**Kick-off: enclosed power clamp for car-body welding fixtures**

Line builders who tender for car-body welding cells need a pneumatic power clamp that holds panels on their locators while robots weld. Bids are compared line by line, so the ratings below are fixed. We plan 2,000 a year.

The clamp is of the 2 inch bore class, because the plants stock seal kits for it. It has one straight arm on its side and a closed housing, since spatter and grinding dust fall on it all day.

Targets:
- Hold 290 N m at the arm, and stay closed when the cell's stop dumps the air.
- Clamp rigid work with at least 150 N m at 5.5 bar.
- Run on shop air of 3 to 7 bar, rated at 5.5; pass a 9 bar proof test.
- Open at least 85 degrees in about one second, with 1.5 kg of tooling.
- Closed, fit within 390 x 100 x 90 mm without hose fittings, and weigh at most 5.5 kg.
- Run two million cycles without regreasing.

Interfaces:
- Fixture, on either broad side: two M8 screws and two 8 mm dowels, crosswise on a 45 mm square.
- Pressure pad: an M6 screw between two 6 mm dowels at 15 mm pitch, the screw 66.5 mm from the swing axis.
- Air: G1/4, from the top or either side. The valve and its throttles belong to the fixture.
- Optional end-of-stroke switch at each end: G1/4 between two 10-32 screws 30 mm apart.

Factory cost should stay under 200 euros, for a list price near 400.

We are a mid-sized maker of clamps and cylinders. We turn, mill, grind, cut and bend sheet, weld, print and assemble. Suppliers nearby offer castings of every kind, forgings, extrusions, mouldings, sintered parts, rubber, heat treatment and coatings.

---

**What the arm asks of the air**

1. **Loads.** 290 N m at a pad 66.5 mm out is 290 / 0.0665 = 4.4 kN. The 50.8 mm bore has 2,027 mm², so 5.5 bar pushes with 1,115 N. The mechanism must multiply that force and then hold without it.

**Staying shut without air**

2. **A toggle, not a plain lever.** A plain crank would need 290 / 1.115 = 260 mm of radius, against a 100 mm wide envelope, and would let go when the air is dumped. Instead the rod drives a link that stands square to it when closed. The pin passes centre by 0.4 mm, so at 290 N m the load itself pushes the rod shut with 9.1 kN x 0.4 / 31.75 = 115 N.

3. **Crank and link of 31.75 mm.** The link force is 290 / 0.03175 = 9.1 kN. A 25 mm crank would raise it to 11.6 kN. A 45 mm crank moves the shaft 13 mm further from the rod and makes the clamp 100.6 mm wide, which is over the limit. A stroke of 67 mm opens the arm 95.6 degrees. The air's lever never falls below about 29 mm, so 3 bar still gives 549 N x 0.029 m = 16 N m on the weaker, opening stroke; the tooling's weight needs 1 N m.

4. **A fixed cylinder.** A cylinder that swings with the crank needs no guide, but it needs an open gap and moving hoses. Spatter rules out both.

**Where 9 kN goes sideways**

5. **Two rollers on the rod-end pin.** The link pushes the pin across the rod. Carried by the rod alone, 143 mm from its bush, this gives 9,134 x 143 / 390 mm³, over 3,000 MPa. Two 21 x 6 mm rollers therefore run on a track in the housing. Each takes 4.6 kN; the contact pressure is 0.418 x √(4,567 x 206,000 / (5 x 10.5)) = 1,770 MPa, so rollers and track are hardened and ground.

6. **Bushes chosen by pressure.** The roller bushes see 4,567 / (10 x 5.3) = 86 MPa and have a woven PTFE fabric liner rated at 100 MPa. The crank's pin bush sees 9,134 / (10 x 8.4) = 109 MPa, so it is hardened steel packed with MoS2 grease. The rod end has the same bush.

**A housing that is also the track**

7. **Two forged halves in 42CrMo4.** Cast aluminium would need steel inserts for track and stops. Milling from bar starts with 175 x 87 x 32 mm, 3.8 kg a half, most of it chips; the cost aim decides for forging. The walls lean 4 degrees for the dies. The halves part on the rod's axis, so every room is an open pocket. Five M4 screws join them and two 6 mm dowels carry the arm's overhung load across the joint.

8. **Two stops.** The rod end meets the end of its slot, which sets the 0.4 mm. The crank's heel meets a wall in the head and fixes the closed angle. It presses by 0.045 mm, more than the 0.03 mm of pin play; rollers in 0.02 mm grades set this.

**The arm on its shaft**

9. **Crank and shaft in one piece,** investment cast in 16MnCr5 and case hardened. The pad's force acts 36 mm beside the linkage's middle plane, so the bush on the far side from the arm carries most: about 9.5 kN / (25 x 8.4) = 45 MPa on a flanged PTFE-lined bush.

10. **A tapered square, not a key.** A key has play, which grows at every cycle. The 20 mm square tapers 2 degrees a side, and one M6 screw draws the forged arm tight on it.

**The cylinder**

11. **Drawn tube, two caps, four tie rods.** An extruded barrel with tapped ends needs its own die for only 2,000 x 87.5 mm = 175 m of profile a year. Drawn tube is stock. At 9 bar its thinnest wall, 2.4 mm at the mouths, sees 0.9 x 26.1 / 2.4 = 10 MPa.

12. **Gravity die cast caps in A356.** A pressure die would not pay at 2,000 of each cap. In iron and steel, caps and tube (about 184 cm³) would add some 0.9 kg and leave only 0.4 kg below the 5.5 kg limit. Both caps share their port pattern: three spot-faced G1/4 air ports and one switch port. The piston's 20 mm hubs come under the switch ports at the ends of the stroke.

13. **A rubber bumper for opening only.** The toggle slows the arm as it closes. There are no air cushions, so the valve's throttles must set the speed.

**Making**

- Forged and milled: body halves, arm.
- Investment cast, then turned, milled, hardened and ground: crank shaft.
- Turned: piston, rod, rod end, rod bush, tube, rollers, pins, pivot bushes, washer, blanking disc.
- Laser cut, reamed, hardened and ground: links.
- Gravity die cast and milled: caps.
- Drawn wire with rolled threads: tie rods. Die cut: bumper.
- Bought: lined bushes, seals, wear band, dowels, screws, nuts, plugs, labels, check valve with tee.

There are no cables. The rear hose screws into its open port, the front one into the check valve on the other; the remaining ports are plugged.

**Assembly and service**

1. Press the bushes into crank, rod end, rollers and housing halves, and disc and dowels into the lower half. Fit seals to the rod bush, and the bush to the front cap.
2. Screw the piston on the rod; fit cups and band. Pass the rod through the front cap and screw on the rod end.
3. Press the pins through links, crank and rod end.
4. Lay one roller, the linkage and the other roller in the lower half; grease, close the upper half and screw it down.
5. Add tube and rear cap. Drive the four tie rods by their locked nuts, at 4 N m.
6. Fit plugs, arm, washer and screw; test for leaks. Put the check valve and its tee in the box.

For new piston cups, only the tie rods, rear cap and tube come off. The housing stays shut. First shut off the air, prop an open arm and open the check valve's hand vent: the valve keeps air in the front of the cylinder even with the hoses off.

**Check against the brief**

- Hold 290 N m: to be tested; the pressures above are the limits to watch.
- Closed without air: met by the 0.4 mm past centre, which shuts the rod with 115 N. Should machining errors use that up, friction still holds it: an estimated 463 N in the roller bushes or, once needles replace these, 9,134 x 0.12 x 5 / 31.75 = 173 N in the crank's pin bush. An open arm would fall when the air is dumped, so a pilot-operated check valve, with a hand vent for service, comes in the box. It screws into the front port like a hose fitting, and its pilot line branches off the rear hose. The vent must also be opened before a punch frees a stuck toggle, or the trapped air drives the arm open. After a stop in mid-opening the same air pushes the arm on, and after one in mid-closing the air that the throttle was holding back can push it open again, so the cell must keep hands out until it rests. Whether the buyer's cells do has to be asked; until then this hazard stays open.
- Clamp with 150 N m at 5.5 bar: to be tested; estimate 250 N m on rigid work.
- Air of 3 to 7 bar: missed at the low end after heavy clamping. Release is estimated to need 1.3 bar after 90 N m but 4.1 bar after 290 N m, and 5.4 bar if the bushes run drier. A 5 mm punch through the plugged hole in the nose then frees the toggle, and the loaded arm may spring open, so the housing needs a removable catch that stops it within a few degrees. How hard the catch is struck depends on how far the work springs back, and has to be worked out. Until there is one, a loaded arm may be freed only by air, at up to 7 bar and with nobody in its reach. Most of the release pressure goes into friction in the bushes, so less lock past centre would help little. The rollers must run on needles instead: their bushes cause 9,134 x 0.08 x 5 x (1/10.5 + 1/31.75) = 463 N of drag, or 2.5 of the 4.1 bar. Whether needles of this width bear 4.6 kN for two million cycles, and how much harder the arm then locks, has to be worked out.
- Proof at 9 bar: to be tested; 10 MPa in the tube.
- Opening: met, 95.6 degrees against 85. One second with 1.5 kg: to be tested with the fixture's throttles.
- Size closed: met, 348 x 87.3 x 80.3 mm over tie rods and arm screw, against 390 x 100 x 90. This counts the check valve as a hose fitting, which the buyer has yet to confirm.
- Mass: met by estimate, 4.2 kg of the 5.5 without the check valve.
- Two million cycles: to be tested; the roller track is the likeliest to wear first.
- Stocked seal kits: the bore is 2 inches and the cups are inch sizes, but the kits' contents must be compared with the grooves.
- Spatter and dust: the housing is closed by an O-ring at the shaft, a disc and a nose plug; its split has no gasket, so dust tightness is to be tested.
- Fixture and pad interfaces: met, with M8 and 8 mm holes on a 45 mm square in both halves, and M6 between 6 mm holes at 15 mm pitch, 66.5 mm out.
- Switch interface: threads and pitch met; the face under the switch is as cast, with 1.5 degrees of draft, so its seal is to be tested.
- Air connection: met, from the top and either side. All six air ports are spot faced; with the cut on one side only, the other four would need fittings with taper threads.
- Cost: not costed, so the 200 euros aren't shown; parts and labour have to be priced. Forged halves, stock tube, gravity cast caps, laser-cut links and plain bushes serve it; the check valve and the six spot faces add to it, and the catch and needles in the rollers will add more.

The model that follows has neither the catch nor the needles yet. Both hold up its release. The check valve isn't in the model yet either.

design.py (build123d, millimetres) builds the pieces and their assembly, and ends with product, the parts list, where each made piece names the folder of its shop programs. Its other words: bodies: what moves as one, the first standing still; joins: how the copies of a body hold; joints: a tree, each at 0 in the pose drawn; flexible: thin and springy; stops: copies that meet at the end of a range; loops: pins that close a linkage; cables: drawn only; order: each copy with the way it comes from, and how far; show: about six seconds of the product at work; stands: false if it is held, hung or bolted down; mounted: what a wall, door or bench holds; in_place: wound, tied or threaded where it sits; yearly: how many are made in a year; spec: the ratings, loads, sizes and flows of such a product; drives: what moves each axis; tools: tool points with their payload; tolerances: datums, sizes and fits that matter, by piece. Part 1 of 2:

FILE: design.py
"""Enclosed pneumatic toggle clamp, 2 inch bore, with one straight side arm."""
import math
from functools import cache

from build123d import *


# Threads: major diameter, pitch
M4, M6, M8 = (4, 0.7), (6, 1), (8, 1.25)
TIE_THREAD = (6.35, 0.907)  # 1/4-28 UNF
ROD_THREAD = (11.11, 1.27)  # 7/16-20 UNF
PORT_THREAD = (13.16, 1.337)  # G1/4, ISO 228; 1/4 NPT needs a taper tap
SWITCH_THREAD = (4.83, 0.794)  # 10-32 UNF
LEAD_IN = 0.5

# Cylinder: x is 0 where the front cap meets the body
CAP, CAP_CORNER, CAP_DRAFT = 63.5, 6, 1.5
AXIS_Z = CAP / 2
FRONT_T, REAR_T, CYLINDER_L = 28.5, 22, 136
REAR_X = CYLINDER_L - REAR_T
BORE, TUBE_D = 50.8, 57
TUBE_MOUTH, TUBE_LEAD, TUBE_EDGE = 52.2, 2.6, 0.2  # a 15 degree ramp whose mouth clears the cups' free lips
TUBE_SEAT_D, TUBE_SEAT_INNER, TUBE_SEAT_DEEP, TUBE_SEAT_LEAD = 57.15, 50.7, 1, 0.3  # a ring groove in each cap centres the tube
TUBE_X, TUBE_L = FRONT_T - TUBE_SEAT_DEEP, REAR_X - FRONT_T + 2 * TUBE_SEAT_DEEP
TUBE_RING = (53, 1)
RING_GROOVE_D, RING_GROOVE_DEEP = 55.1, 0.75  # shallow, to leave a wall over the port threads
TIE_SQUARE, TIE_D, TIE_HOLE = 46.7, 5.8, 6.75
TIE_OUT = 7.5
TIE_IN, TIE_THREAD_L = 11, 13
TIE_L = TIE_IN + CYLINDER_L + TIE_OUT
TIES = [(a * TIE_SQUARE / 2, b * TIE_SQUARE / 2) for a in (-1, 1) for b in (-1, 1)]
NUT_AF, NUT_H = 11.11, 7.1
PORT_FROM_TUBE, PORT_OFFSET, PORT_MOUTH = 11, 6, 15
PORT_TAP, PORT_DRILL, PORT_DEEP, PASSAGE_D, PASSAGE_DEEP = 12.5, 11.8, 15, 6, 26
PLUGGED_SIDES = (180, 270)  # upper and near face, as angles about the cap's axis
SUPPLY_SIDE, SPOT_D, SPOT_DEEP = 90, 20, 1.8  # the open ports are on the far face; all air ports are spot faced to ISO 1179-1
PLUG_L, PLUG_SUNK, PLUG_KEY = 10, 0.3, 7
SWITCH_OFFSET, SWITCH_MOUTH = -8, 7
SWITCH_TAP, SWITCH_DRILL, SWITCH_DEEP = 7, 4.05, 9  # blind screw holes for a valve or switch
PROBE_SIDE, PROBE_DEEP, PROBE_SCREWS = 0, 23, 30  # plugged port and screw pitch of an end-of-stroke switch, on the underside
LAND_D, POCKET_SQUARE, POCKET_DEEP, POCKET_CORNER, POCKET_DRAFT = 38, 56, 5, 2, 5
NUT_BOSS_R, PORT_BOSS_R, RIB_W = 8, 10, 4
AIR_ROOM_D, REAR_ROOM_DEEP = 24, 15
BUMPER_D, BUMPER_HOLE, BUMPER_T, BUMPER_SEAT_D, BUMPER_SEAT = 36, AIR_ROOM_D, 3, 36.2, 2
VENT_W, VENT_DEEP, VENT_REACH, VENT_ANGLE = 4, 3.5, 21, 45  # between the ports; leads air under the bumper to the whole face of the piston
LABEL_T = 0.1
RATING_LABEL, TEST_LABEL, WARNING_LABEL = (30, 36, 160, 135), (66.2, 11.6, 200, 95), (78, 34, 162, 133)  # from x, length, from angle, wrap

# Piston, rod and rod bush
PISTON_D, PISTON_T, PISTON_GAP, PISTON_PILOT = 50.4, 17, 0.5, 1.5
CUP_GROOVE_D, CUP_GROOVE_W, CUP_LAND, CUP_LAND_D, CUP_W = 44.45, 3.9, 1.8, 47.4, 3.2  # U-cups of 1/8 inch section; the low end lands let the air under their lips
BAND_GROOVE_D, BAND_GROOVE_W, BAND_D, BAND_W = 47.7, 2.7, 50.7, 2.5  # ISO 10766
TARGET_D, TARGET_L = 20, 14  # a hub on each side comes under the cap's switch port at the end of the stroke
PISTON_TAP, PISTON_DRILL, PISTON_KEY, PISTON_KEY_L, PISTON_KEY_DRILL = 17.5, 21.5, 10, 10, 13  # the rear hub takes a 10 mm hexagon key
PISTON_X = FRONT_T + PISTON_GAP
STROKE = REAR_X + BUMPER_SEAT - BUMPER_T - PISTON_X - PISTON_T
ROD_SEAT_D, ROD_D = 15.88, 15.84  # 5/8 inch
ROD_STUD, RELIEF_D, RELIEF_W = 15, 9.4, 2.5
ROD_NECK_D, ROD_NECK_L, ROD_RAMP = 14.96, 16, 1.6  # neck and flats pass inside the free lips of the rod's seals
ROD_FLATS, ROD_FLATS_FROM, ROD_FLATS_W = 13, 5, 10
GLAND_PILOT_D, GLAND_PILOT_L, GLAND_FLANGE_D, GLAND_FLANGE_T, GLAND_D, GLAND_L = 25, 4.5, 34, 3, 28, 13
GLAND_PLAY, GLAND_BORE, GLAND_SEAT_D, GLAND_SEAT_T, GLAND_SEAT_L = 0.05, 15.9, 34.2, 3.1, 13.5
GLAND_RING, GLAND_GROOVE = (25, 1.5), (25.6, 4.5, 2)  # groove: diameter, from, width
WIPER_GROOVE, WIPER_W, ROD_SEAL_GROOVE = (20.64, -3.2, 2.8), 2.4, (22.23, 7.8, CUP_GROOVE_W)
LIP_PRELOAD, CUP_STRETCH = 0.3, 1.025

# Toggle
SHAFT_X, SHAFT_Y = -115.5, -31.75
CRANK, LINK, OVER_CENTRE = 31.75, 31.75, 0.4
EYE_X = SHAFT_X - CRANK
FORK_X = EYE_X - OVER_CENTRE
LINK_ANGLE = math.degrees(math.acos(-OVER_CENTRE / LINK))
OPENING, LINK_SWING = 95.6, 90.7  # of the arm and of the links over the stroke
PIN_D, LINK_HOLE = 9.98, 9.95  # the pins are 10 f7
EYE_R, LINK_T, LINK_Z, EYE_LEAD = 9.5, 4, 4.6, 0.3
PIVOT_BUSH, BUSH_EDGE = (10.03, 12.04, 8.8), 0.2  # hardened and ground; the bore is sized to close to 10.01 in its seat
ROLLER_BUSH, BUSH_SEAT_D = (10, 12, 6), 12  # ISO 3547; the seats are 12 H7
SHAFT_BUSH, BUSH_FLANGE_D, BUSH_FLANGE_T, BUSH_BEND, BUSH_Z = (25, 28, 11.5), 35, 1.5, 1, 4.6  # ISO 3547, flanged; the flanges locate the crank
ROLLER_D, ROLLER_W, ROLLER_Z = 21, ROLLER_BUSH[2], 8.7
STOP_Y, STOP_SQUEEZE = -43, 0.045  # the locked toggle presses the heel on its stop by more than the 0.03 of play at the pins
WEB_T, HUB_R, HEEL_X, HEEL_R, HEEL_RAMP = 9, 16.5, -24, 6.5, 3
HEEL_Y = SHAFT_Y - STOP_Y + STOP_SQUEEZE
JOURNAL_D, STUB_Z, ARM_Z = 24.97, -16, 25.75  # the journal is 25 f7
UNDERCUT_D, UNDERCUT_R, UNDERCUT_FLAT, UNDERCUT_L = 24.4, 0.6, 1, 2.1
SQUARE, SQUARE_TAPER, SQUARE_L, SQUARE_TIP_D = 20, 2, 14, 24.1  # across flats at the hub's underside; degrees a side; over the corners at the tip
SQUARE_SLOPE = math.tan(math.radians(SQUARE_TAPER))
RUN_OUT_R, SHAFT_TAP, SHAFT_DRILL = 3, 13, 16
FLATS_Z = ARM_Z - 1  # the flats run on below the hub
SHAFT_RING = (25, 1.8)
SHAFT_RAMP = 1.6  # the flats run out on a neck that passes inside the O-ring; a 15 degree ramp (ISO 3601-2) leads the ring onto the journal
END_D, END_NOSE, END_NOSE_D, END_TAIL, TONGUE_ROOT, TONGUE_ROOT_R = 20, 11, 12, 39, 11, 1
END_SEAT, END_SEAT_D, END_TAP, END_DRILL = 35, 15, 17.5, 21
FORK_PIN_L, CRANK_PIN_L = 2 * (ROLLER_Z + ROLLER_W), 2 * (LINK_Z + LINK_T)
ROD_X = FORK_X + END_SEAT - ROD_STUD
ROD_L = PISTON_X - TARGET_L + PISTON_PILOT + ROD_STUD - ROD_X

# Body half, outside: z is 0 on the split; outlines are those on the forging's parting, from which the walls lean in
BODY_DRAFT = 4  # the dies need leaning walls
BODY_STOCK = 1.2
NOSE_X, NOSE_Y, NOSE_Z, NOSE_R, TAPER_FROM, TAPER_TO, TAPER_R = -175, 15, 17, 6, -140, -156, 20
CHANNEL_Y, CHANNEL_Z, BOSS_R = 18.5, 20, 18.8
HEAD_FRONT, HEAD_REAR, HEAD_Y, HEAD_Z, HEAD_FRONT_R, HEAD_REAR_R = -164, -89.5, -54, 14.5, 5.5, 7.5
NECK_Y, NECK_R = -29, 3
BOX_Y = 31.4
PAD_FRONT, PAD_REAR, PAD_Y, PAD_Z, PAD_R = -87, -26, 13, 22.5, 4
FLANGE_X, FLANGE_Y, FLANGE_R, FLANGE_COVE_R = -10, 33.5, 4, 4
LUG_X, LUG_Y, LUG_Z, LUG_R = -20, 15.5, 29.5, 4.5
RECESS_X, RECESS_L, RECESS_Z, RECESS_Y, RECESS_R, RECESS_FLOOR_R = -58, 23, 10.5, -24, 4.5, 3
EDGE_R, SMALL_EDGE_R, COVE_R, LUG_COVE_R = 2, 1.5, 1.2, 1
MOUNT_SQUARE, MOUNT_DOWEL_D = 45, 8
MOUNT_TAP, MOUNT_DRILL = 14, 17  # M8
MOUNT_X = (PAD_FRONT + PAD_REAR) / 2
MOUNT_THREADS = [(MOUNT_X + s * MOUNT_SQUARE / 2, s * MOUNT_SQUARE / 2) for s in (-1, 1)]
MOUNT_DOWELS = [(x, -y) for x, y in MOUNT_THREADS]

# Body half, inside
GUIDE_FRONT, GUIDE_REAR, GUIDE_Z, GUIDE_R = FORK_X - END_NOSE, -14, 15, 4.5
TRACK_Y, TRACK_PLAY = ROLLER_D / 2, 0.2  # the rollers lie on the track when the arm closes; the play is on the other side
ROOM_R, ROOM_Z, ROOM_CORNER, SWEEP_ANGLE = 18, BUSH_Z + BUSH_FLANGE_T, 6.5, 20
LINK_ROOM_Z, LINK_ROOM_REAR, LEDGE, FLOOR_R = 9, -87, 0.6, 0.5
SHAFT_SEAT_D = SHAFT_BUSH[1]  # 28 H7
SEAL_Z, SEAL_W, EXIT_D = BUSH_Z + SHAFT_BUSH[2], 2.4, 25.4
DISC_D, DISC_T = 28.05, 3
UNLOCK_D = 6  # a 5 mm punch through the nose knocks the rod end back over centre; grease goes in here too
UNLOCK_SEAT_D, UNLOCK_SEAT_X = 8, NOSE_X + 5  # a ball seat takes the plug's barb
UNLOCK_PLUG_D, UNLOCK_PLUG_L, UNLOCK_HEAD_D, UNLOCK_HEAD_T, UNLOCK_BARB_D, UNLOCK_BARB_AT = 6.2, 7, 9, 1.5, 7.2, 3.2
ROD_WAY_D, PILOT_DEEP, TIE_TAP, TIE_DRILL = 19, 5, 12.5, 14.5
SCREW_L, SCREW_SEAT_Z, SCREW_HOLE, SCREW_BORE, SCREW_TAP, SCREW_DRILL = 16, 10, 4.5, 7.5, 8, 10
NOTCH_X = (PAD_REAR + LUG_X) / 2
HEAD_SCREWS_X, HEAD_SCREW_Y, NOSE_HOLES_X, NOSE_SCREW_Y, NOSE_DOWEL_Y = (-157, -96.5), -46.5, -166.5, 7, -9.5
HEAD_SCREWS = [(x, HEAD_SCREW_Y) for x in HEAD_SCREWS_X]  # tapped through
BLIND_SCREWS = [(NOSE_HOLES_X, NOSE_SCREW_Y), *((NOTCH_X, s * TIE_SQUARE / 2) for s in (-1, 1))]
BODY_SCREWS = HEAD_SCREWS + BLIND_SCREWS
DOWEL_D, DOWEL_L, DOWEL_REAM, DOWEL_DRILL_D, DOWEL_DRILL = 6, 16, 8.3, 5.8, 10
DOWEL_BAND, DOWEL_POSITION = [0, 0.02], 0.02  # what the reamed holes keep after the track is hardened
DOWELS = [(NOSE_HOLES_X, NOSE_DOWEL_Y), (MOUNT_X, MOUNT_SQUARE / 2)]  # ahead of and behind the shaft: they carry the arm's overhung load across the split

# Arm: the origin is on the shaft's axis, under the hub
ARM_REACH, ARM_TAIL, ARM_W, ARM_CORNER, ARM_DRAFT, ARM_EDGE_R = 89, 18, 32, 6, 5, 1.5
HUB_T, HUB_RELIEF, HUB_FRONT = 20.5, 1, -16
TOOL_FACE_Y, TOOL_FACE_END, TOOL_HOLE_X, TOOL_PITCH, TOOL_DOWEL = -10.75, -34, -66.5, 15, 6
BLADE_Y, FLARE_FROM, FLARE_TO, FLARE_R = -12.5, -32, -19, 10  # the forged blade flares into the hub
SOCKET_DEEP, SOCKET_R, SOCKET_FLOOR_R = SQUARE_L + 1, 2.5, 0.5  # the floor stays clear, so that the screw draws the taper tight
SEAT_D, SEAT_DEEP, ARM_HOLE = 18, 2.5, 6.6
PULLER_AT = 11.3
PULLER_TAP, PULLER_DRILL = 6, 8  # M4
PULLERS = [(s * PULLER_AT, -s * PULLER_AT) for s in (-1, 1)]
WASHER_D, WASHER_CUP_D, WASHER_FLOOR, ARM_SCREW_L = 17.8, 12, 1.5, 16

ON_FLOOR = (Align.CENTER, Align.CENTER, Align.MIN)
HANGING = (Align.CENTER, Align.CENTER, Align.MAX)


def outline(corners):
    """A face through corners (x, y) or (x, y, radius)."""
    with BuildSketch(mode=Mode.PRIVATE) as face:
        Polygon(*[c[:2] for c in corners], align=None)
        for x, y, *radius in corners:
            if radius:
                fillet(face.vertices().sort_by_distance((x, y, 0))[0], radius[0])
    return face.sketch


def within(edges, x=(-999, 999), y=(-999, 999), z=(-999, 999)):
    """The edges that lie wholly inside these limits."""
    def lies_inside(edge):
        box = edge.bounding_box()
        return all(low - 0.01 <= a and b <= high + 0.01 for (low, high), a, b in zip((x, y, z), box.min, box.max))
    return edges.filter_by(lies_inside)


def turned(section):
    """The solid of a half section [(radius, z), ...] about z."""
    with BuildPart(mode=Mode.PRIVATE) as solid:
        with BuildSketch(Plane.XZ):
            Polygon(*section, align=None)
        revolve(axis=Axis.Z)
    return solid.part


def drilled(d, deep, thread=None, tapped=0, mouth=0, point=140):
    """What a drill, a tap or reamer, and a countersink take away, from z = 0 downward."""
    top = (thread[0] if thread else d) / 2
    section = [(0, 0)] + ([(mouth / 2, 0), (top, top - mouth / 2)] if mouth else [(top, 0)])
    if thread:
        section += [(top, -tapped)] + ([(d / 2, -tapped)] if tapped < deep else [])
    if tapped < deep:
        section += [(d / 2, -deep)]
    return turned(section + [(0, -deep - d / 2 / math.tan(math.radians(point / 2)))])


def tapped_hole(thread, tapped, deep, lead_in=LEAD_IN):
    return drilled(round((thread[0] - thread[1]) * 20) / 20, deep, thread, tapped, thread[0] + 2 * lead_in if lead_in else 0)


def through_hole(d, length, lead_in=LEAD_IN):
    """A hole from z = 0 up to length, with a lead-in at both mouths."""
    r = d / 2
    return turned([(0, 0), (r + lead_in, 0), (r, lead_in), (r, length - lead_in), (r + lead_in, length), (0, length)])


# Body


def channel_plan():
    with BuildSketch(mode=Mode.PRIVATE) as plan:
        add(outline([(NOSE_X, -CHANNEL_Y, NOSE_R), (NOTCH_X, -CHANNEL_Y), (NOTCH_X, CHANNEL_Y), (TAPER_FROM, CHANNEL_Y, TAPER_R), (TAPER_TO, NOSE_Y, TAPER_R), (NOSE_X, NOSE_Y, NOSE_R)]))
        with Locations((SHAFT_X, SHAFT_Y)):
            Circle(BOSS_R)
        fillet(plan.vertices().filter_by(lambda v: abs(v.X - SHAFT_X) < BOSS_R and abs(v.Y + CHANNEL_Y) < 0.01), NOSE_R)
    return plan.sketch


def block_plan(x0, x1, y0, y1, *radius):
    return outline([(x0, y0, *radius), (x1, y0, *radius), (x1, y1, *radius), (x0, y1, *radius)])


def drafted(plan, top):
    """Rises from the forging's parting to top."""
    parting = Plane.XY.offset(-BODY_STOCK)
    with BuildPart(mode=Mode.PRIVATE) as block:
        extrude(parting * plan, top + BODY_STOCK)
        draft(block.faces().filter_by(Axis.Z, reverse=True), parting, BODY_DRAFT)
    return block.part


def guide_plan():
    return block_plan(GUIDE_FRONT, GUIDE_REAR, -TRACK_Y - TRACK_PLAY, TRACK_Y, GUIDE_R)


def crank_room_plan(stop_stock=0):
    """The crank's sweep through 120 degrees; the wall at STOP_Y stops the crank's heel when the arm is closed."""
    r, lean = ROOM_R, math.radians(SWEEP_ANGLE)
    x, y = SHAFT_X + r * math.cos(lean), SHAFT_Y - r * math.sin(lean)
    with BuildSketch(mode=Mode.PRIVATE) as plan:
        add(outline([(GUIDE_FRONT, 0), (GUIDE_FRONT, STOP_Y + stop_stock, ROOM_CORNER), (SHAFT_X, STOP_Y + stop_stock), (x, y), (x - y * math.tan(lean), 0)]))
        with Locations((SHAFT_X, SHAFT_Y)):
            Circle(r)
        fillet(plan.vertices().sort_by_distance((SHAFT_X - r, STOP_Y, 0))[0], EDGE_R)
    return plan.sketch


def link_room_plan():
    """The link's sweep; it leaves a boss under the flange of the shaft's bush."""
    front, side, track, boss, r = GUIDE_FRONT + LEDGE, STOP_Y + LEDGE, TRACK_Y - LEDGE, BUSH_FLANGE_D / 2, ROOM_CORNER
    boss_x, boss_y = SHAFT_X - boss, SHAFT_Y + boss
    return outline([(front, track, r), (front, side, r), (boss_x, side, r), (boss_x, boss_y, boss), (LINK_ROOM_REAR, boss_y, r), (LINK_ROOM_REAR, track, r)])


def recess_plan():
    return block_plan(RECESS_X - RECESS_L / 2, RECESS_X + RECESS_L / 2, -BOX_Y - 2 * RECESS_R, RECESS_Y, RECESS_R)


def room(plan, deep, floor_r=FLOOR_R):
    """A pocket in the split face, with a radius round its floor."""
    with BuildPart(mode=Mode.PRIVATE) as pocket:
        extrude(plan, deep, both=True)
        fillet(pocket.faces().sort_by(Axis.Z)[-1].edges(), floor_r)
    return pocket.part


def nearest_edges(builder, *points):
    return [builder.edges().sort_by(lambda e: e.distance_to(point))[0] for point in points]


@cache
def body_forging():
    """The outside of the upper half, with stock on split, pads and flange."""
    lean = math.tan(math.radians(BODY_DRAFT))
    with BuildPart() as forging:
        # Guide channel and shaft boss, sloping down to the nose
        add(drafted(channel_plan(), CHANNEL_Z))
        with BuildSketch(Plane.XZ):
            add(outline([(NOSE_X - 5, NOSE_Z), (TAPER_TO, NOSE_Z, TAPER_R), (TAPER_FROM, CHANNEL_Z, TAPER_R), (TAPER_FROM + 3, CHANNEL_Z), (TAPER_FROM + 3, PAD_Z), (NOSE_X - 5, PAD_Z)]))
        extrude(amount=BOX_Y, both=True, mode=Mode.SUBTRACT)
        fillet(nearest_edges(forging, (NOSE_X, 0, NOSE_Z)), SMALL_EDGE_R)
        # Head, coved into the channel
        with BuildPart() as head:
            add(drafted(outline([(HEAD_FRONT, 0), (HEAD_FRONT, HEAD_Y, HEAD_FRONT_R), (HEAD_REAR, HEAD_Y, HEAD_REAR_R), (HEAD_REAR, NECK_Y, NECK_R), (MOUNT_X - 5, NECK_Y), (MOUNT_X - 5, 0)]), HEAD_Z))
            fillet(nearest_edges(head, (SHAFT_X, HEAD_Y, HEAD_Z)), EDGE_R)
        fillet(nearest_edges(forging, (SHAFT_X, SHAFT_Y - BOSS_R + HEAD_Z * lean, HEAD_Z)), COVE_R)
        # Mounting pads, coved into the channel
        with BuildPart():
            add(drafted(block_plan(PAD_FRONT, PAD_REAR, PAD_Y, BOX_Y, PAD_R), PAD_Z + BODY_STOCK))
            mirror(about=Plane.XZ)
        fillet(nearest_edges(forging, *[(PAD_FRONT + 2 * PAD_R, s * (PAD_Y + CHANNEL_Z * lean), CHANNEL_Z) for s in (-1, 1)]), LUG_COVE_R)
        # Box between pads and flange, with the lugs of the tie rods
        with BuildPart() as rear:
            add(drafted(block_plan(MOUNT_X - 5, FLANGE_X / 2, -BOX_Y, BOX_Y), CHANNEL_Z))
            fillet(nearest_edges(rear, (NOTCH_X, -BOX_Y, CHANNEL_Z), (NOTCH_X, BOX_Y, CHANNEL_Z)), EDGE_R)
            with BuildPart() as lugs:
                add(drafted(block_plan(LUG_X, FLANGE_X / 2, LUG_Y, BOX_Y), LUG_Z))
                fillet(within(lugs.edges(), z=(LUG_Z, LUG_Z)).filter_by(Axis.X), LUG_R)
                fillet(nearest_edges(lugs, (LUG_X, TIE_SQUARE / 2, LUG_Z)), EDGE_R)
                mirror(about=Plane.XZ)
            with BuildPart() as flange:
                add(drafted(block_plan(FLANGE_X, BODY_STOCK + CAP / 2 * lean, -FLANGE_Y, FLANGE_Y), CAP / 2))
                fillet(within(flange.edges(), z=(CAP / 2, CAP / 2)).filter_by(Axis.X), FLANGE_R)
                fillet(nearest_edges(flange, (FLANGE_X, 0, CAP / 2)), SMALL_EDGE_R)
            fillet(nearest_edges(rear, (FLANGE_X, 0, CHANNEL_Z + 0.1)), FLANGE_COVE_R)
            fillet(nearest_edges(rear, *[(x, s * TIE_SQUARE / 2, z) for s in (-1, 1) for x, z in ((FLANGE_X + LUG_Z * lean, LUG_Z), (LUG_X, CHANNEL_Z))]), LUG_COVE_R)
    return forging.part


@cache
def body_half():
    """What both halves share: rooms, roller track, bearing seat, unlock hole, mounting holes and the cylinder's face."""
    with BuildPart() as half:
        add(body_forging())
        split(bisect_by=Plane.XY, keep=Keep.TOP)
        split(bisect_by=Plane.YZ, keep=Keep.BOTTOM)
        with Locations((MOUNT_X, 0, PAD_Z)):
            Box(PAD_REAR - PAD_FRONT, CAP, PAD_Z, align=ON_FLOOR, mode=Mode.SUBTRACT)
        add(room(recess_plan(), RECESS_Z, RECESS_FLOOR_R), mode=Mode.SUBTRACT)
        for plan, deep in ((guide_plan(), GUIDE_Z), (crank_room_plan(), ROOM_Z), (link_room_plan(), LINK_ROOM_Z)):
            add(room(plan, deep), mode=Mode.SUBTRACT)
        seat = SHAFT_SEAT_D / 2
        with Locations((SHAFT_X, SHAFT_Y)):
            add(turned([(0, ROOM_Z), (seat + BUSH_BEND, ROOM_Z), (seat, ROOM_Z + BUSH_BEND), (seat, SEAL_Z + SEAL_W), (0, SEAL_Z + SEAL_W)]), mode=Mode.SUBTRACT)
        with Locations(Plane.YZ.offset(NOSE_X)):
            Cylinder(UNLOCK_D / 2, FORK_X - NOSE_X, align=ON_FLOOR, mode=Mode.SUBTRACT)
        with Locations(Plane.YZ.offset(UNLOCK_SEAT_X)):
            Sphere(UNLOCK_SEAT_D / 2, mode=Mode.SUBTRACT)
        with Locations(MOUNT_DOWELS):
            add(through_hole(MOUNT_DOWEL_D, PAD_Z), mode=Mode.SUBTRACT)
        with Locations([Location((x, y, 0), (180, 0, 0)) for x, y in DOWELS]):
            add(drilled(DOWEL_DRILL_D, DOWEL_DRILL, (DOWEL_D,), DOWEL_REAM, DOWEL_D + 2 * LEAD_IN), mode=Mode.SUBTRACT)
        with Locations([(x, y, PAD_Z) for x, y in MOUNT_THREADS]):
            add(tapped_hole(M8, MOUNT_TAP, MOUNT_DRILL), mode=Mode.SUBTRACT)
        pilot = GLAND_PILOT_D / 2
        with Locations(Plane.YZ):
            add(turned([(0, 0), (pilot + LEAD_IN, 0), (pilot, -LEAD_IN), (pilot, -PILOT_DEEP), (ROD_WAY_D / 2, -PILOT_DEEP), (ROD_WAY_D / 2, GUIDE_REAR - GUIDE_R), (0, GUIDE_REAR - GUIDE_R)]), mode=Mode.SUBTRACT)
            with Locations([(y, z) for y, z in TIES if z > 0]):
                add(tapped_hole(TIE_THREAD, TIE_TAP, TIE_DRILL), mode=Mode.SUBTRACT)
    return half.part


def make_upper_body():
    with BuildPart() as upper:
        add(body_half())
        with Locations((SHAFT_X, SHAFT_Y, SEAL_Z)):
            Cylinder(EXIT_D / 2, CHANNEL_Z - SEAL_Z, align=ON_FLOOR, mode=Mode.SUBTRACT)
        for places, tapped, deep in ((HEAD_SCREWS, HEAD_Z, HEAD_Z), (BLIND_SCREWS, SCREW_TAP, SCREW_DRILL)):
            with Locations([Location((x, y, 0), (180, 0, 0)) for x, y in places]):
                add(tapped_hole(M4, tapped, deep), mode=Mode.SUBTRACT)
    return upper.part


def make_lower_body():
    with BuildPart() as lower:
        add(body_half())
        seat = SHAFT_SEAT_D / 2
        with Locations((SHAFT_X, SHAFT_Y)):
            add(turned([(0, SEAL_Z), (seat, SEAL_Z), (seat, CHANNEL_Z - LEAD_IN), (seat + LEAD_IN, CHANNEL_Z), (0, CHANNEL_Z)]), mode=Mode.SUBTRACT)
        with Locations(BODY_SCREWS):
            Cylinder(SCREW_HOLE / 2, SCREW_SEAT_Z, align=ON_FLOOR, mode=Mode.SUBTRACT)
        with Locations([(x, y, SCREW_SEAT_Z) for x, y in BODY_SCREWS]):
            Cylinder(SCREW_BORE / 2, CHANNEL_Z, align=ON_FLOOR, mode=Mode.SUBTRACT)
        mirror(about=Plane.XY, mode=Mode.REPLACE)
    return lower.part


def make_blanking_disc():
    with BuildPart() as disc:
        Cylinder(DISC_D / 2, DISC_T, align=ON_FLOOR)
        chamfer(disc.edges().filter_by(GeomType.CIRCLE), LEAD_IN)
    return disc.part


# Toggle


def web_plan(heel_stock=0):
    tip, heel = -CRANK - EYE_R, -HEEL_Y - heel_stock
    with BuildSketch(mode=Mode.PRIVATE) as plan:
        add(outline([(0, HUB_R - 1), (tip, EYE_R - 1, EYE_R - 1), (tip, heel, HEEL_R), (HEEL_X - heel_stock * HEEL_RAMP / (HEEL_Y - EYE_R), heel), (HEEL_X + HEEL_RAMP, -EYE_R), (0, -EYE_R)]))
        Circle(HUB_R)
        fillet(plan.vertices().filter_by(lambda v: v.X < 0 and abs(math.hypot(v.X, v.Y) - HUB_R) < 0.01), 3)
    return plan.sketch


def square_flat(z):
    """How far a flat of the tapered square lies from the shaft's axis at height z."""
    return SQUARE / 2 - (z - ARM_Z) * SQUARE_SLOPE


def make_crank_shaft():
    r, neck, tip, web = JOURNAL_D / 2, UNDERCUT_D / 2, SQUARE_TIP_D / 2, WEB_T / 2
    top, root = ARM_Z + SQUARE_L, FLATS_Z - RUN_OUT_R
    shoulder = [(0, 0), (HUB_R - 2, 0), (HUB_R - 2, web), (neck, web, UNDERCUT_R), (neck, web + UNDERCUT_FLAT), (r, web + UNDERCUT_L)]
    stem = [(r, root - SHAFT_RAMP), (tip, root), (tip, ARM_Z - SHAFT_RAMP), (r, ARM_Z), (tip, top - LEAD_IN), (tip - LEAD_IN, top), (0, top)]
    stub = [(r, -STUB_Z - 1), (r - 1, -STUB_Z), (0, -STUB_Z)]
    with BuildPart() as shaft:
        for way, end in ((1, stem), (-1, stub)):
            with BuildSketch(Plane.XZ):
                add(outline([(x, way * z, *radius) for x, z, *radius in shoulder + end][::way]))
            revolve(axis=Axis.Z)
        extrude(web_plan(), web, both=True)
        edge = square_flat(top - LEAD_IN)
        for angle in range(0, 360, 90):
            with BuildSketch(Plane.XZ.rotated((0, 0, angle))):
                add(outline([(edge - LEAD_IN, top), (edge, top - LEAD_IN), (square_flat(root), root, RUN_OUT_R), (HUB_R, root), (HUB_R, top)]))
            extrude(amount=HUB_R, both=True, mode=Mode.SUBTRACT)
        with Locations((-CRANK, 0, -WEB_T / 2)):
            add(through_hole(BUSH_SEAT_D, WEB_T), mode=Mode.SUBTRACT)
        with Locations((0, 0, top)):
            add(tapped_hole(M6, SHAFT_TAP, SHAFT_DRILL), mode=Mode.SUBTRACT)
    return shaft.part


def make_link():
    with BuildPart() as link:
        with BuildSketch():
            SlotCenterToCenter(LINK, 2 * EYE_R)
        extrude(amount=LINK_T)
        with GridLocations(LINK, 0, 2, 1):
            add(through_hole(LINK_HOLE, LINK_T, EYE_LEAD), mode=Mode.SUBTRACT)
    return link.part


def make_roller():
    with BuildPart() as roller:
        Cylinder(ROLLER_D / 2, ROLLER_W, align=ON_FLOOR)
        chamfer(roller.edges().filter_by(GeomType.CIRCLE), FLOOR_R)
        add(through_hole(BUSH_SEAT_D, ROLLER_W, EYE_LEAD), mode=Mode.SUBTRACT)
    return roller.part


def plain_pin(d, length, lead_in=LEAD_IN):
    with BuildPart() as pin:
        Cylinder(d / 2, length, align=ON_FLOOR)
        chamfer(pin.edges().filter_by(GeomType.CIRCLE), lead_in)
    return pin.part


def make_crank_pin():
    return plain_pin(PIN_D, CRANK_PIN_L)


def make_fork_pin():
    return plain_pin(PIN_D, FORK_PIN_L)


def make_pivot_bush():
    return plain_bush(*PIVOT_BUSH)


def make_rod_end():
    """A socket for the rod and a tongue between the links; the origin is on the pin's axis."""
    r, nose, seat = END_D / 2, END_NOSE_D / 2, END_SEAT_D / 2
    with BuildPart() as end:
        add(turned([(0, -END_NOSE), (nose, -END_NOSE), (r, r - nose - END_NOSE), (r, END_TAIL - LEAD_IN), (r - LEAD_IN, END_TAIL),
                    (seat + LEAD_IN, END_TAIL), (seat, END_TAIL - LEAD_IN), (seat, END_SEAT), (0, END_SEAT)]))
        with Locations((0, 0, END_SEAT)):
            add(tapped_hole(ROD_THREAD, END_TAP, END_DRILL, 0), mode=Mode.SUBTRACT)
        with BuildSketch(Plane.XZ):
            add(outline([(WEB_T / 2, -END_NOSE), (END_D, -END_NOSE), (END_D, TONGUE_ROOT), (WEB_T / 2, TONGUE_ROOT, TONGUE_ROOT_R)]))
            mirror(about=Plane.YZ)
        extrude(amount=END_D, both=True, mode=Mode.SUBTRACT)
        with Locations(Plane.YZ.offset(-WEB_T / 2)):
            add(through_hole(BUSH_SEAT_D, WEB_T), mode=Mode.SUBTRACT)
    return end.part


# Arm


@cache
def arm_forging(reach=ARM_REACH + 4):
    """The forged bar, parted at half its thickness."""
    half, side = HUB_T / 2 + HUB_RELIEF, ARM_W / 2
    with BuildPart() as bar:
        with BuildSketch(Plane.XY.offset(HUB_T / 2)):
            add(outline([(-reach, BLADE_Y, ARM_CORNER), (FLARE_FROM, BLADE_Y, FLARE_R), (FLARE_TO, -side, FLARE_R), (ARM_TAIL, -side, ARM_CORNER), (ARM_TAIL, side, ARM_CORNER), (-reach, side, ARM_CORNER)]))
        extrude(amount=half, taper=ARM_DRAFT)
        fillet(bar.faces().sort_by(Axis.Z)[-1].edges(), ARM_EDGE_R)
        mirror(about=Plane.XY.offset(HUB_T / 2))
    return bar.part


def make_arm():
    with BuildPart() as arm:
        add(arm_forging())
        split(bisect_by=Plane.YZ.offset(-ARM_REACH), keep=Keep.TOP)
        # Hub faces and tooling face
        with Locations([(HUB_FRONT, 0, z) for z in (-HUB_RELIEF, HUB_T + HUB_RELIEF)]):
            Box(2 * ARM_W, 2 * ARM_W, 2 * HUB_RELIEF, align=(Align.MIN, Align.CENTER, Align.CENTER), mode=Mode.SUBTRACT)
        with Locations((TOOL_FACE_END, TOOL_FACE_Y, HUB_T / 2)):
            Box(ARM_REACH, ARM_W, 2 * HUB_T, align=(Align.MAX, Align.MAX, Align.CENTER), mode=Mode.SUBTRACT)
        # Socket for the tapered square, screw seat and puller threads
        with BuildSketch():
            RectangleRounded(SQUARE, SQUARE, SOCKET_R)
        extrude(amount=SOCKET_DEEP, taper=SQUARE_TAPER, mode=Mode.SUBTRACT)
        fillet(within(arm.edges(), x=(-SQUARE / 2, SQUARE / 2), y=(-SQUARE / 2, SQUARE / 2), z=(SOCKET_DEEP, SOCKET_DEEP)), SOCKET_FLOOR_R)
        chamfer(within(arm.edges(), x=(-SQUARE / 2, SQUARE / 2), y=(-SQUARE / 2, SQUARE / 2), z=(0, 0)), LEAD_IN)
        with Locations((0, 0, HUB_T)):
            CounterBoreHole(ARM_HOLE / 2, SEAT_D / 2, SEAT_DEEP)
            with Locations(PULLERS):
                add(tapped_hole(M4, PULLER_TAP, PULLER_DRILL, 0), mode=Mode.SUBTRACT)
        # Tooling holes: M6 between two 6 H7 dowel holes
        with Locations(Plane((TOOL_HOLE_X, TOOL_FACE_Y, HUB_T / 2), x_dir=(1, 0, 0), z_dir=(0, -1, 0))):
            add(drilled(M6[0] - M6[1], ARM_W, M6, ARM_W, M6[0] + 2 * LEAD_IN), mode=Mode.SUBTRACT)
            with GridLocations(2 * TOOL_PITCH, 0, 2, 1):
                add(drilled(TOOL_DOWEL, ARM_W, mouth=TOOL_DOWEL + 2 * LEAD_IN), mode=Mode.SUBTRACT)
    return arm.part


def make_seat_washer():
    with BuildPart() as washer:
        Cylinder(WASHER_D / 2, SEAT_DEEP, align=ON_FLOOR)
        with Locations((0, 0, SEAT_DEEP)):
            CounterBoreHole(ARM_HOLE / 2, WASHER_CUP_D / 2, SEAT_DEEP - WASHER_FLOOR)
        chamfer(washer.faces().sort_by(Axis.Z)[-1].edges(), LEAD_IN)
    return washer.part


# Cylinder


def cap_side(angle, z, offset):
    """A place on a cap's side, with its z pointing out."""
    return Rot(0, 0, angle) * Pos(CAP / 2, offset, z) * Rot(0, 90, 0)


def cap_block(thickness, stock=0):
    wider = stock * math.tan(math.radians(CAP_DRAFT))
    with BuildPart(mode=Mode.PRIVATE) as block:
        with BuildSketch(Plane.XY.offset(-stock)):
            RectangleRounded(CAP + 2 * wider, CAP + 2 * wider, CAP_CORNER + wider)
        extrude(amount=thickness + 2 * stock, taper=CAP_DRAFT)
    return block.part


def tube_seat(tube_face, inward):
    """The ring groove that centres the tube, with the groove of its O-ring in the floor."""
    inner, outer, groove, floor = TUBE_SEAT_INNER / 2, TUBE_SEAT_D / 2, RING_GROOVE_D / 2, TUBE_SEAT_DEEP
    section = [(inner, 0), (outer + TUBE_SEAT_LEAD, 0), (outer, TUBE_SEAT_LEAD), (outer, floor), (groove, floor), (groove, floor + RING_GROOVE_DEEP), (inner, floor + RING_GROOVE_DEEP)]
    return turned([(r, tube_face + inward * z) for r, z in section])


def port_place(angle, z):
    """A port's mouth; that of an air port lies on its spot face."""
    return cap_side(angle, z, 0 if angle == PROBE_SIDE else PORT_OFFSET) * Pos(0, 0, 0 if angle == PROBE_SIDE else -SPOT_DEEP)


def cap_cuts(thickness, tube_face):
    """What is machined alike in both caps: tie-rod holes, the tube's seat, air ports, switch port and their screw holes."""
    inward = 1 if tube_face == 0 else -1
    port_z = tube_face + inward * PORT_FROM_TUBE
    with BuildPart(mode=Mode.PRIVATE) as cuts:
        add(tube_seat(tube_face, inward))
        with Locations(*[port_place(angle, port_z) for angle in (*PLUGGED_SIDES, SUPPLY_SIDE)]):
            Cylinder(SPOT_D / 2, SPOT_DEEP, align=ON_FLOOR)
        with Locations(TIES):
            Cylinder(TIE_HOLE / 2, thickness, align=ON_FLOOR)
        for angle in (*PLUGGED_SIDES, SUPPLY_SIDE):
            with Locations(port_place(angle, port_z)):
                add(drilled(PORT_DRILL, PORT_DEEP, PORT_THREAD, PORT_TAP, PORT_MOUTH))
                add(drilled(PASSAGE_D, PASSAGE_DEEP))
        with Locations(port_place(PROBE_SIDE, port_z)):
            add(drilled(PORT_DRILL, PROBE_DEEP, PORT_THREAD, PORT_TAP, PORT_MOUTH))
        beside_ports = [cap_side(angle, port_z, SWITCH_OFFSET) for angle in (*PLUGGED_SIDES, SUPPLY_SIDE)]
        with Locations(*beside_ports, *[cap_side(PROBE_SIDE, port_z, s * PROBE_SCREWS / 2) for s in (-1, 1)]):
            add(drilled(SWITCH_DRILL, SWITCH_DEEP, SWITCH_THREAD, SWITCH_TAP, SWITCH_MOUTH))
    return cuts.part


def rear_pockets():
    """Four cast pockets round the middle of the rear face."""
    with BuildPart(mode=Mode.PRIVATE) as pockets:
        with BuildSketch(Plane.XY.offset(REAR_T)) as plan:
            Rectangle(POCKET_SQUARE, POCKET_SQUARE)
            Circle(LAND_D / 2, mode=Mode.SUBTRACT)
            with Locations(TIES):
                Circle(NUT_BOSS_R, mode=Mode.SUBTRACT)
            for angle in (45, -45):
                Rectangle(2 * CAP, RIB_W, rotation=angle, mode=Mode.SUBTRACT)
            fillet(plan.vertices(), POCKET_CORNER)
        extrude(amount=-POCKET_DEEP, taper=POCKET_DRAFT)
        fillet(within(pockets.edges(), z=(REAR_T - POCKET_DEEP, REAR_T - POCKET_DEEP)), 1)
        extrude(plan.sketch, amount=POCKET_DEEP / 2, taper=-POCKET_DRAFT)
        with Locations([port_place(angle, PORT_FROM_TUBE) for angle in (*PLUGGED_SIDES, SUPPLY_SIDE, PROBE_SIDE)]):
            Cylinder(PORT_BOSS_R, PORT_DEEP + 4, align=HANGING, mode=Mode.SUBTRACT)
    return pockets.part


def make_front_cap():
    flange, seat = GLAND_SEAT_D / 2, GLAND_D / 2
    with BuildPart() as cap:
        add(cap_block(FRONT_T))
        add(cap_cuts(FRONT_T, FRONT_T), mode=Mode.SUBTRACT)
        add(turned([(0, 0), (flange, 0), (flange, GLAND_SEAT_T), (seat + LEAD_IN, GLAND_SEAT_T), (seat, GLAND_SEAT_T + LEAD_IN), (seat, GLAND_SEAT_L),
                    (AIR_ROOM_D / 2, GLAND_SEAT_L), (AIR_ROOM_D / 2, FRONT_T), (0, FRONT_T)]), mode=Mode.SUBTRACT)
    return cap.part


def make_rear_cap():
    with BuildPart() as cap:
        add(cap_block(REAR_T))
        add(rear_pockets(), mode=Mode.SUBTRACT)
        add(cap_cuts(REAR_T, 0), mode=Mode.SUBTRACT)
        Cylinder(BUMPER_SEAT_D / 2, BUMPER_SEAT, align=ON_FLOOR, mode=Mode.SUBTRACT)
        Cylinder(AIR_ROOM_D / 2, REAR_ROOM_DEEP, align=ON_FLOOR, mode=Mode.SUBTRACT)
        with BuildSketch(Plane.XY.rotated((0, 0, VENT_ANGLE))):
            SlotCenterPoint((VENT_REACH / 2, 0), (VENT_REACH, 0), VENT_W)
        extrude(amount=VENT_DEEP, mode=Mode.SUBTRACT)
    return cap.part


def make_tube():
    bore, mouth, out, edge = BORE / 2, TUBE_MOUTH / 2, TUBE_D / 2, TUBE_EDGE
    with BuildPart() as tube:
        add(turned([(mouth, 0), (out - edge, 0), (out, edge), (out, TUBE_L - edge), (out - edge, TUBE_L), (mouth, TUBE_L), (bore, TUBE_L - TUBE_LEAD), (bore, TUBE_LEAD)]))
    return tube.part


def piston_grooves():
    """Diameter, from and width of the two cup grooves and the band groove."""
    return [(CUP_GROOVE_D, CUP_LAND, CUP_GROOVE_W), (BAND_GROOVE_D, (PISTON_T - BAND_GROOVE_W) / 2, BAND_GROOVE_W), (CUP_GROOVE_D, PISTON_T - CUP_LAND - CUP_GROOVE_W, CUP_GROOVE_W)]


def ring(inner_d, outer_d, z, width):
    return turned([(inner_d / 2, z), (outer_d / 2, z), (outer_d / 2, z + width), (inner_d / 2, z + width)])


def make_piston():
    hub, pilot, front, rear = TARGET_D / 2, ROD_SEAT_D / 2, -TARGET_L, PISTON_T + TARGET_L
    with BuildPart() as piston:
        Cylinder(CUP_LAND_D / 2, PISTON_T, align=ON_FLOOR)
        chamfer(piston.edges().filter_by(GeomType.CIRCLE), LEAD_IN)
        add(ring(CUP_GROOVE_D, PISTON_D, CUP_LAND, PISTON_T - 2 * CUP_LAND))
        for d, z, width in piston_grooves():
            add(ring(d, BORE, z, width), mode=Mode.SUBTRACT)
        add(turned([(0, front + PISTON_PILOT), (pilot, front + PISTON_PILOT), (pilot, front + LEAD_IN), (pilot + LEAD_IN, front), (hub - LEAD_IN, front), (hub, front + LEAD_IN),
                    (hub, rear - LEAD_IN), (hub - LEAD_IN, rear), (0, rear)]))
        with Locations(Location((0, 0, front + PISTON_PILOT), (180, 0, 0))):
            add(tapped_hole(ROD_THREAD, PISTON_TAP, PISTON_DRILL, 0), mode=Mode.SUBTRACT)
        with Locations((0, 0, rear)):
            add(drilled(PISTON_KEY, PISTON_KEY_DRILL, mouth=PISTON_KEY + 4 * LEAD_IN), mode=Mode.SUBTRACT)
            add(hexagon_key(PISTON_KEY, PISTON_KEY_L), mode=Mode.SUBTRACT)
    return piston.part


def make_piston_rod():
    rod, neck, stud, relief, front, rear = ROD_D / 2, ROD_NECK_D / 2, ROD_THREAD[0] / 2, RELIEF_D / 2, ROD_STUD, ROD_L - ROD_STUD
    with BuildPart() as piston_rod:
        add(turned([(0, 0), (stud - 1, 0), (stud, 1), (stud, front - RELIEF_W), (relief, front - RELIEF_W), (relief, front), (neck - EYE_LEAD, front), (neck, front + EYE_LEAD),
                    (neck, front + ROD_NECK_L), (rod, front + ROD_NECK_L + ROD_RAMP), (rod, rear - LEAD_IN), (rod - LEAD_IN, rear), (relief, rear), (relief, rear + RELIEF_W),
                    (stud, rear + RELIEF_W), (stud, ROD_L - 1), (stud - 1, ROD_L), (0, ROD_L)]))
        # Spanner flats
        with Locations((0, 0, front + ROD_FLATS_FROM)):
            with PolarLocations(ROD_FLATS / 2, 2):
                Box(ROD_D, ROD_D, ROD_FLATS_W, align=(Align.MIN, Align.CENTER, Align.MIN), mode=Mode.SUBTRACT)
    return piston_rod.part


def make_rod_bush():
    pilot, flange, body, bore = (GLAND_PILOT_D - GLAND_PLAY) / 2, GLAND_FLANGE_D / 2, (GLAND_D - GLAND_PLAY) / 2, GLAND_BORE / 2
    with BuildPart() as bush:
        add(turned([(bore, -GLAND_PILOT_L), (pilot - LEAD_IN, -GLAND_PILOT_L), (pilot, LEAD_IN - GLAND_PILOT_L), (pilot, 0), (flange, 0), (flange, GLAND_FLANGE_T), (body, GLAND_FLANGE_T),
                    (body, GLAND_L - LEAD_IN), (body - LEAD_IN, GLAND_L), (bore + 0.3, GLAND_L), (bore, GLAND_L - 0.3)]))
        add(ring(GLAND_GROOVE[0], GLAND_FLANGE_D, *GLAND_GROOVE[1:]), mode=Mode.SUBTRACT)
        for d, z, width in (WIPER_GROOVE, ROD_SEAL_GROOVE):
            add(ring(ROD_D, d, z, width), mode=Mode.SUBTRACT)
    return bush.part


def make_tie_rod():
    shank, thread = TIE_D / 2, TIE_THREAD[0] / 2
    with BuildPart() as rod:
        add(turned([(0, 0), (thread - LEAD_IN, 0), (thread, LEAD_IN), (thread, TIE_THREAD_L), (shank, TIE_THREAD_L), (shank, TIE_L - TIE_THREAD_L), (thread, TIE_L - TIE_THREAD_L),
                    (thread, TIE_L - LEAD_IN), (thread - LEAD_IN, TIE_L), (0, TIE_L)]))
    return rod.part


def make_bumper():
    with BuildPart() as bumper:
        with BuildSketch():
            Circle(BUMPER_D / 2)
            Circle(BUMPER_HOLE / 2, mode=Mode.SUBTRACT)
        extrude(amount=BUMPER_T)
    return bumper.part


# Bought parts


def hexagon_key(across_flats, deep):
    with BuildPart(mode=Mode.PRIVATE) as key:
        with BuildSketch():
            RegularPolygon(across_flats / 2, 6, major_radius=False)
        extrude(amount=-deep)
    return key.part


def make_body_screw():
    with BuildPart() as screw:
        add(turned([(0, -SCREW_L), (1.55, -SCREW_L), (2, 0.48 - SCREW_L), (2, 0), (3.5, 0), (3.5, 3.6), (3.15, 4), (0, 4)]))
        with Locations((0, 0, 4)):
            add(hexagon_key(3, 2.2), mode=Mode.SUBTRACT)
    return screw.part


def make_arm_screw():
    with BuildPart() as screw:
        with BuildSketch(Plane.XZ):
            with BuildLine():
                Polyline((2.4, 3.3), (0, 3.3), (0, -ARM_SCREW_L), (2.4, -ARM_SCREW_L), (3, 0.6 - ARM_SCREW_L), (3, 0), (5.25, 0), (5.25, 0.5))
                RadiusArc((5.25, 0.5), (2.4, 3.3), -6)
            make_face()
        revolve(axis=Axis.Z)
        with Locations((0, 0, 3.3)):
            add(hexagon_key(4, 2.1), mode=Mode.SUBTRACT)
    return screw.part


def make_tie_nut():
    flat, corner = NUT_AF / 2, NUT_AF / math.sqrt(3) + 0.1
    with BuildPart() as nut:
        add(turned([(TIE_THREAD[0] / 2, 0), (flat - 0.1, 0), (corner, 0.6), (corner, NUT_H - 0.6), (flat - 0.1, NUT_H), (TIE_THREAD[0] / 2, NUT_H)]))
        with Locations((0, 0, NUT_H)):
            add(hexagon_key(NUT_AF, NUT_H), mode=Mode.INTERSECT)
    return nut.part


def make_port_plug():
    # The 1:16 taper is drawn parallel
    r = PORT_THREAD[0] / 2
    with BuildPart() as plug:
        add(turned([(0, 0), (r - 0.8, 0), (r, -0.8), (r, 0.8 - PLUG_L), (r - 0.8, -PLUG_L), (0, -PLUG_L)]))
        add(hexagon_key(PLUG_KEY, 5), mode=Mode.SUBTRACT)
    return plug.part


def plain_bush(bore, out, length):
    with BuildPart() as bush:
        Cylinder(out / 2, length, align=ON_FLOOR)
        Hole(bore / 2)
        chamfer(bush.edges().filter_by(GeomType.CIRCLE), BUSH_EDGE)
    return bush.part


def make_shaft_bush():
    # The bend between sleeve and flange is drawn as a bevel
    bore, out, length, flange, t = SHAFT_BUSH[0] / 2, SHAFT_BUSH[1] / 2, SHAFT_BUSH[2], BUSH_FLANGE_D / 2, BUSH_FLANGE_T
    with BuildPart() as bush:
        add(turned([(bore + t, 0), (flange, 0), (flange, t), (out + LEAD_IN, t), (out, t + LEAD_IN), (out, length - LEAD_IN), (out - 0.2, length), (bore, length), (bore, t)]))
    return bush.part


def make_unlock_plug():
    r, head, barb = UNLOCK_PLUG_D / 2, UNLOCK_HEAD_D / 2, UNLOCK_BARB_D / 2
    with BuildPart() as plug:
        add(turned([(0, -UNLOCK_HEAD_T), (head - LEAD_IN, -UNLOCK_HEAD_T), (head, LEAD_IN - UNLOCK_HEAD_T), (head, 0), (r, 0),
                    (r, UNLOCK_BARB_AT - LEAD_IN), (barb, UNLOCK_BARB_AT), (r - LEAD_IN, UNLOCK_PLUG_L), (0, UNLOCK_PLUG_L)]))
    return plug.part


def o_ring(bore, cord):
    with BuildPart() as seal:
        Torus((bore + cord) / 2, cord / 2)
    return seal.part


def u_cup(inner_d, outer_d, width):
    """Its lips point to +z and are drawn free, a little into the faces that they seal."""
    a, b = inner_d / 2, outer_d / 2
    lip = (b - a) / 4
    with BuildPart() as cup:
        add(turned([(a, 0), (b - 0.15, 0), (b - 0.15, width / 2), (b + LIP_PRELOAD, width), (b - lip + LIP_PRELOAD, width), ((a + b) / 2 + 0.3, width / 2), ((a + b) / 2 - 0.3, width / 2),
                    (a + lip - LIP_PRELOAD, width), (a - LIP_PRELOAD, width), (a, width / 2)]))
    return cup.part


def make_wear_band():
    with BuildPart() as band:
        add(ring(BAND_GROOVE_D, BAND_D, (BAND_GROOVE_W - BAND_W) / 2, BAND_W))
        with Locations((BORE / 2, 0)):
            Box(8, 1, 3 * BAND_GROOVE_W, mode=Mode.SUBTRACT)
    return band.part


def label(x, length, start, wrap):
    with BuildPart() as foil:
        with BuildSketch(Plane.XZ.rotated((0, 0, start))):
            with Locations((TUBE_D / 2, x)):
                Rectangle(LABEL_T, length, align=Align.MIN)
        revolve(axis=Axis.Z, revolution_arc=wrap)
    return foil.part


def along(x):
    """Stands a piece's z on the cylinder's axis at x."""
    return Location((x, 0, AXIS_Z), (0, 90, 0))


def upright(x, y, z, angle=0):
    """A place in the body, with z measured from the split."""
    return Location((x, y, AXIS_Z + z), (0, 0, angle))

if __name__ == "__main__":
    flip = Rot(180, 0, 0)
    link, roller, shaft_bush, pivot_bush, roller_bush = make_link(), make_roller(), make_shaft_bush(), make_pivot_bush(), plain_bush(*ROLLER_BUSH)
    dowel, screw, tie_rod, nut, plug = plain_pin(DOWEL_D, DOWEL_L), make_body_screw(), make_tie_rod(), make_tie_nut(), make_port_plug()
    cup, tube_ring = u_cup(CUP_GROOVE_D / CUP_STRETCH, BORE, CUP_W), o_ring(*TUBE_RING)
    front_groove, band_groove, rear_groove = piston_grooves()
    ring_sunk = RING_GROOVE_DEEP - TUBE_RING[1] / 2
    port_places = [(0, FRONT_T - PORT_FROM_TUBE), (REAR_X, PORT_FROM_TUBE)]
    seat_z = ARM_Z + HUB_T - SEAT_DEEP
    assembly = Compound(children=[
        upright(0, 0, 0) * make_lower_body(),  # Lower body-1
        upright(0, 0, 0) * make_upper_body(),  # Upper body-1
        *[upright(x, y, -DOWEL_L / 2) * dowel for x, y in DOWELS],  # Dowel
        *[upright(x, y, -SCREW_SEAT_Z) * flip * screw for x, y in BODY_SCREWS],  # Body screw
        upright(SHAFT_X, SHAFT_Y, -BUSH_Z) * flip * shaft_bush,  # Shaft bush-1
        upright(SHAFT_X, SHAFT_Y, BUSH_Z) * shaft_bush,  # Shaft bush-2
        along(NOSE_X + BODY_STOCK * math.tan(math.radians(BODY_DRAFT))) * make_unlock_plug(),  # Unlock plug-1
        upright(SHAFT_X, SHAFT_Y, SEAL_Z + SEAL_W / 2) * o_ring(*SHAFT_RING),  # Shaft O-ring-1
        upright(SHAFT_X, SHAFT_Y, -CHANNEL_Z) * make_blanking_disc(),  # Blanking disc-1
        upright(SHAFT_X, SHAFT_Y, 0) * make_crank_shaft(),  # Crank shaft-1
        upright(SHAFT_X, SHAFT_Y, ARM_Z) * make_arm(),  # Arm-1
        upright(SHAFT_X, SHAFT_Y, seat_z) * make_seat_washer(),  # Seat washer-1
        upright(SHAFT_X, SHAFT_Y, seat_z + WASHER_FLOOR) * make_arm_screw(),  # Arm screw-1
        *[upright((EYE_X + FORK_X) / 2, SHAFT_Y / 2, z, LINK_ANGLE) * link for z in (-LINK_Z - LINK_T, LINK_Z)],  # Link
        *[upright(x, y, -PIVOT_BUSH[2] / 2) * pivot_bush for x, y in ((EYE_X, SHAFT_Y), (FORK_X, 0))],  # Pivot bush
        upright(EYE_X, SHAFT_Y, -CRANK_PIN_L / 2) * make_crank_pin(),  # Crank pin-1
        upright(FORK_X, 0, -FORK_PIN_L / 2) * make_fork_pin(),  # Fork pin-1
        *[upright(FORK_X, 0, z) * roller for z in (-ROLLER_Z - ROLLER_W, ROLLER_Z)],  # Roller
        *[upright(FORK_X, 0, z) * roller_bush for z in (-ROLLER_Z - ROLLER_W, ROLLER_Z)],  # Roller bush
        along(FORK_X) * make_rod_end(),  # Rod end-1
        along(ROD_X) * make_piston_rod(),  # Piston rod-1
        along(PISTON_X) * make_piston(),  # Piston-1
        along(PISTON_X + front_groove[1] + CUP_GROOVE_W) * flip * cup,  # Piston cup-1
        along(PISTON_X + rear_groove[1]) * cup,  # Piston cup-2
        along(PISTON_X + band_groove[1]) * make_wear_band(),  # Wear band-1
        along(0) * make_rod_bush(),  # Rod bush-1
        along(GLAND_GROOVE[1] + GLAND_GROOVE[2] / 2) * o_ring(*GLAND_RING),  # Bush O-ring-1
        along(ROD_SEAL_GROOVE[1]) * u_cup(ROD_D, ROD_SEAL_GROOVE[0], CUP_W),  # Rod seal-1
        along(WIPER_GROOVE[1] + WIPER_GROOVE[2]) * flip * u_cup(ROD_D, WIPER_GROOVE[0], WIPER_W),  # Rod wiper-1
        along(0) * make_front_cap(),  # Front cap-1
        along(REAR_X) * make_rear_cap(),  # Rear cap-1
        along(TUBE_X) * make_tube(),  # Tube-1
        *[along(x) * tube_ring for x in (TUBE_X - ring_sunk, TUBE_X + TUBE_L + ring_sunk)],  # Tube O-ring
        along(REAR_X + BUMPER_SEAT - BUMPER_T) * make_bumper(),  # Bumper-1
        *[along(-TIE_IN) * Pos(a, b) * tie_rod for a, b in TIES],  # Tie rod
        *[along(CYLINDER_L) * Pos(a, b) * nut for a, b in TIES],  # Tie nut
        *[along(x) * port_place(angle, z) * Pos(0, 0, -PLUG_SUNK) * plug for x, z in port_places for angle in (*PLUGGED_SIDES, PROBE_SIDE)],  # Port plug
        along(0) * label(*RATING_LABEL),  # Rating label-1
        along(0) * label(*TEST_LABEL),  # Test label-1
        along(0) * label(*WARNING_LABEL),  # Warning label-1
    ])


def thread(size, start, end, male=False):
    return {"male": male, "d": size[0], "pitch": size[1], "from": list(start), "to": list(end)}


def made(folder, material, finish, *threads):
    return {"folder": folder, "material": material, "finish": finish, **({"threads": list(threads)} if threads else {})}


def copies(name, count):
    return [f"{name}-{k + 1}" for k in range(count)]


def tie_threads(side):
    return [thread(TIE_THREAD, (0, y, z), (-TIE_TAP, y, z)) for y, z in TIES if z * side > 0]


def port_threads(z):
    places = [port_place(angle, z) for angle in (*PLUGGED_SIDES, SUPPLY_SIDE, PROBE_SIDE)]
    return [thread(PORT_THREAD, place.position, (place * Pos(0, 0, -PORT_TAP)).position) for place in places]


def dowel_tolerances(side):
    """The split and its two dowel holes are the datums of a body half."""
    holes = [[x, y, side * DOWEL_REAM / 2] for x, y in DOWELS]
    return {"datums": [[MOUNT_X, -PAD_Y, 0], *holes], "features": [{"at": hole, "size": DOWEL_BAND, "position": DOWEL_POSITION} for hole in holes]}


def seal(name, material="rubber NBR", finish="black rubber"):
    return {"bought": name, "material": material, "finish": finish}


def lined_bush(name, grams):
    return {"bought": f"steel-backed PTFE-lined {name}", "material": "sintered bronze", "finish": "bronze", "grams": grams}


BAR, MOST_BAR, PROOF_BAR, HOLDING_NM = 5.5, 7, 9, 290
PISTON_AREA = math.pi * BORE ** 2 / 4
UP, DOWN, FRONT, REAR = [0, 0, 1], [0, 0, -1], [-1, 0, 0], [1, 0, 0]
LABELS = ["Rating label-1", "Test label-1", "Warning label-1"]
TOOL_POINT = [SHAFT_X + TOOL_HOLE_X, SHAFT_Y + TOOL_FACE_Y, AXIS_Z + ARM_Z + HUB_T / 2]

product = {
    "name": "Enclosed pneumatic power clamp, 2 inch bore, straight side arm",
    "yearly": 2000,
    "pieces": {
        "Lower body": made("lower_body", "alloy steel 42CrMo4", "blackened steel", *tie_threads(-1)),
        "Upper body": made("upper_body", "alloy steel 42CrMo4", "blackened steel", *tie_threads(1)),
        "Blanking disc": made("blanking_disc", "free-cutting steel 11SMnPb30", "blackened steel"),
        "Crank shaft": made("crank_shaft", "case-hardening steel 16MnCr5", "steel"),
        "Arm": made("arm", "alloy steel 42CrMo4", "#ea6c1c paint"),
        "Seat washer": made("seat_washer", "steel C45", "blackened steel"),
        "Link": made("link", "steel C45", "steel"),
        "Roller": made("roller", "bearing steel 100Cr6", "steel"),
        "Crank pin": made("crank_pin", "bearing steel 100Cr6", "steel"),
        "Fork pin": made("fork_pin", "bearing steel 100Cr6", "steel"),
        "Pivot bush": made("pivot_bush", "bearing steel 100Cr6", "steel"),
        "Rod end": made("rod_end", "alloy steel 42CrMo4", "steel", thread(ROD_THREAD, (0, 0, END_SEAT), (0, 0, END_SEAT - END_TAP))),
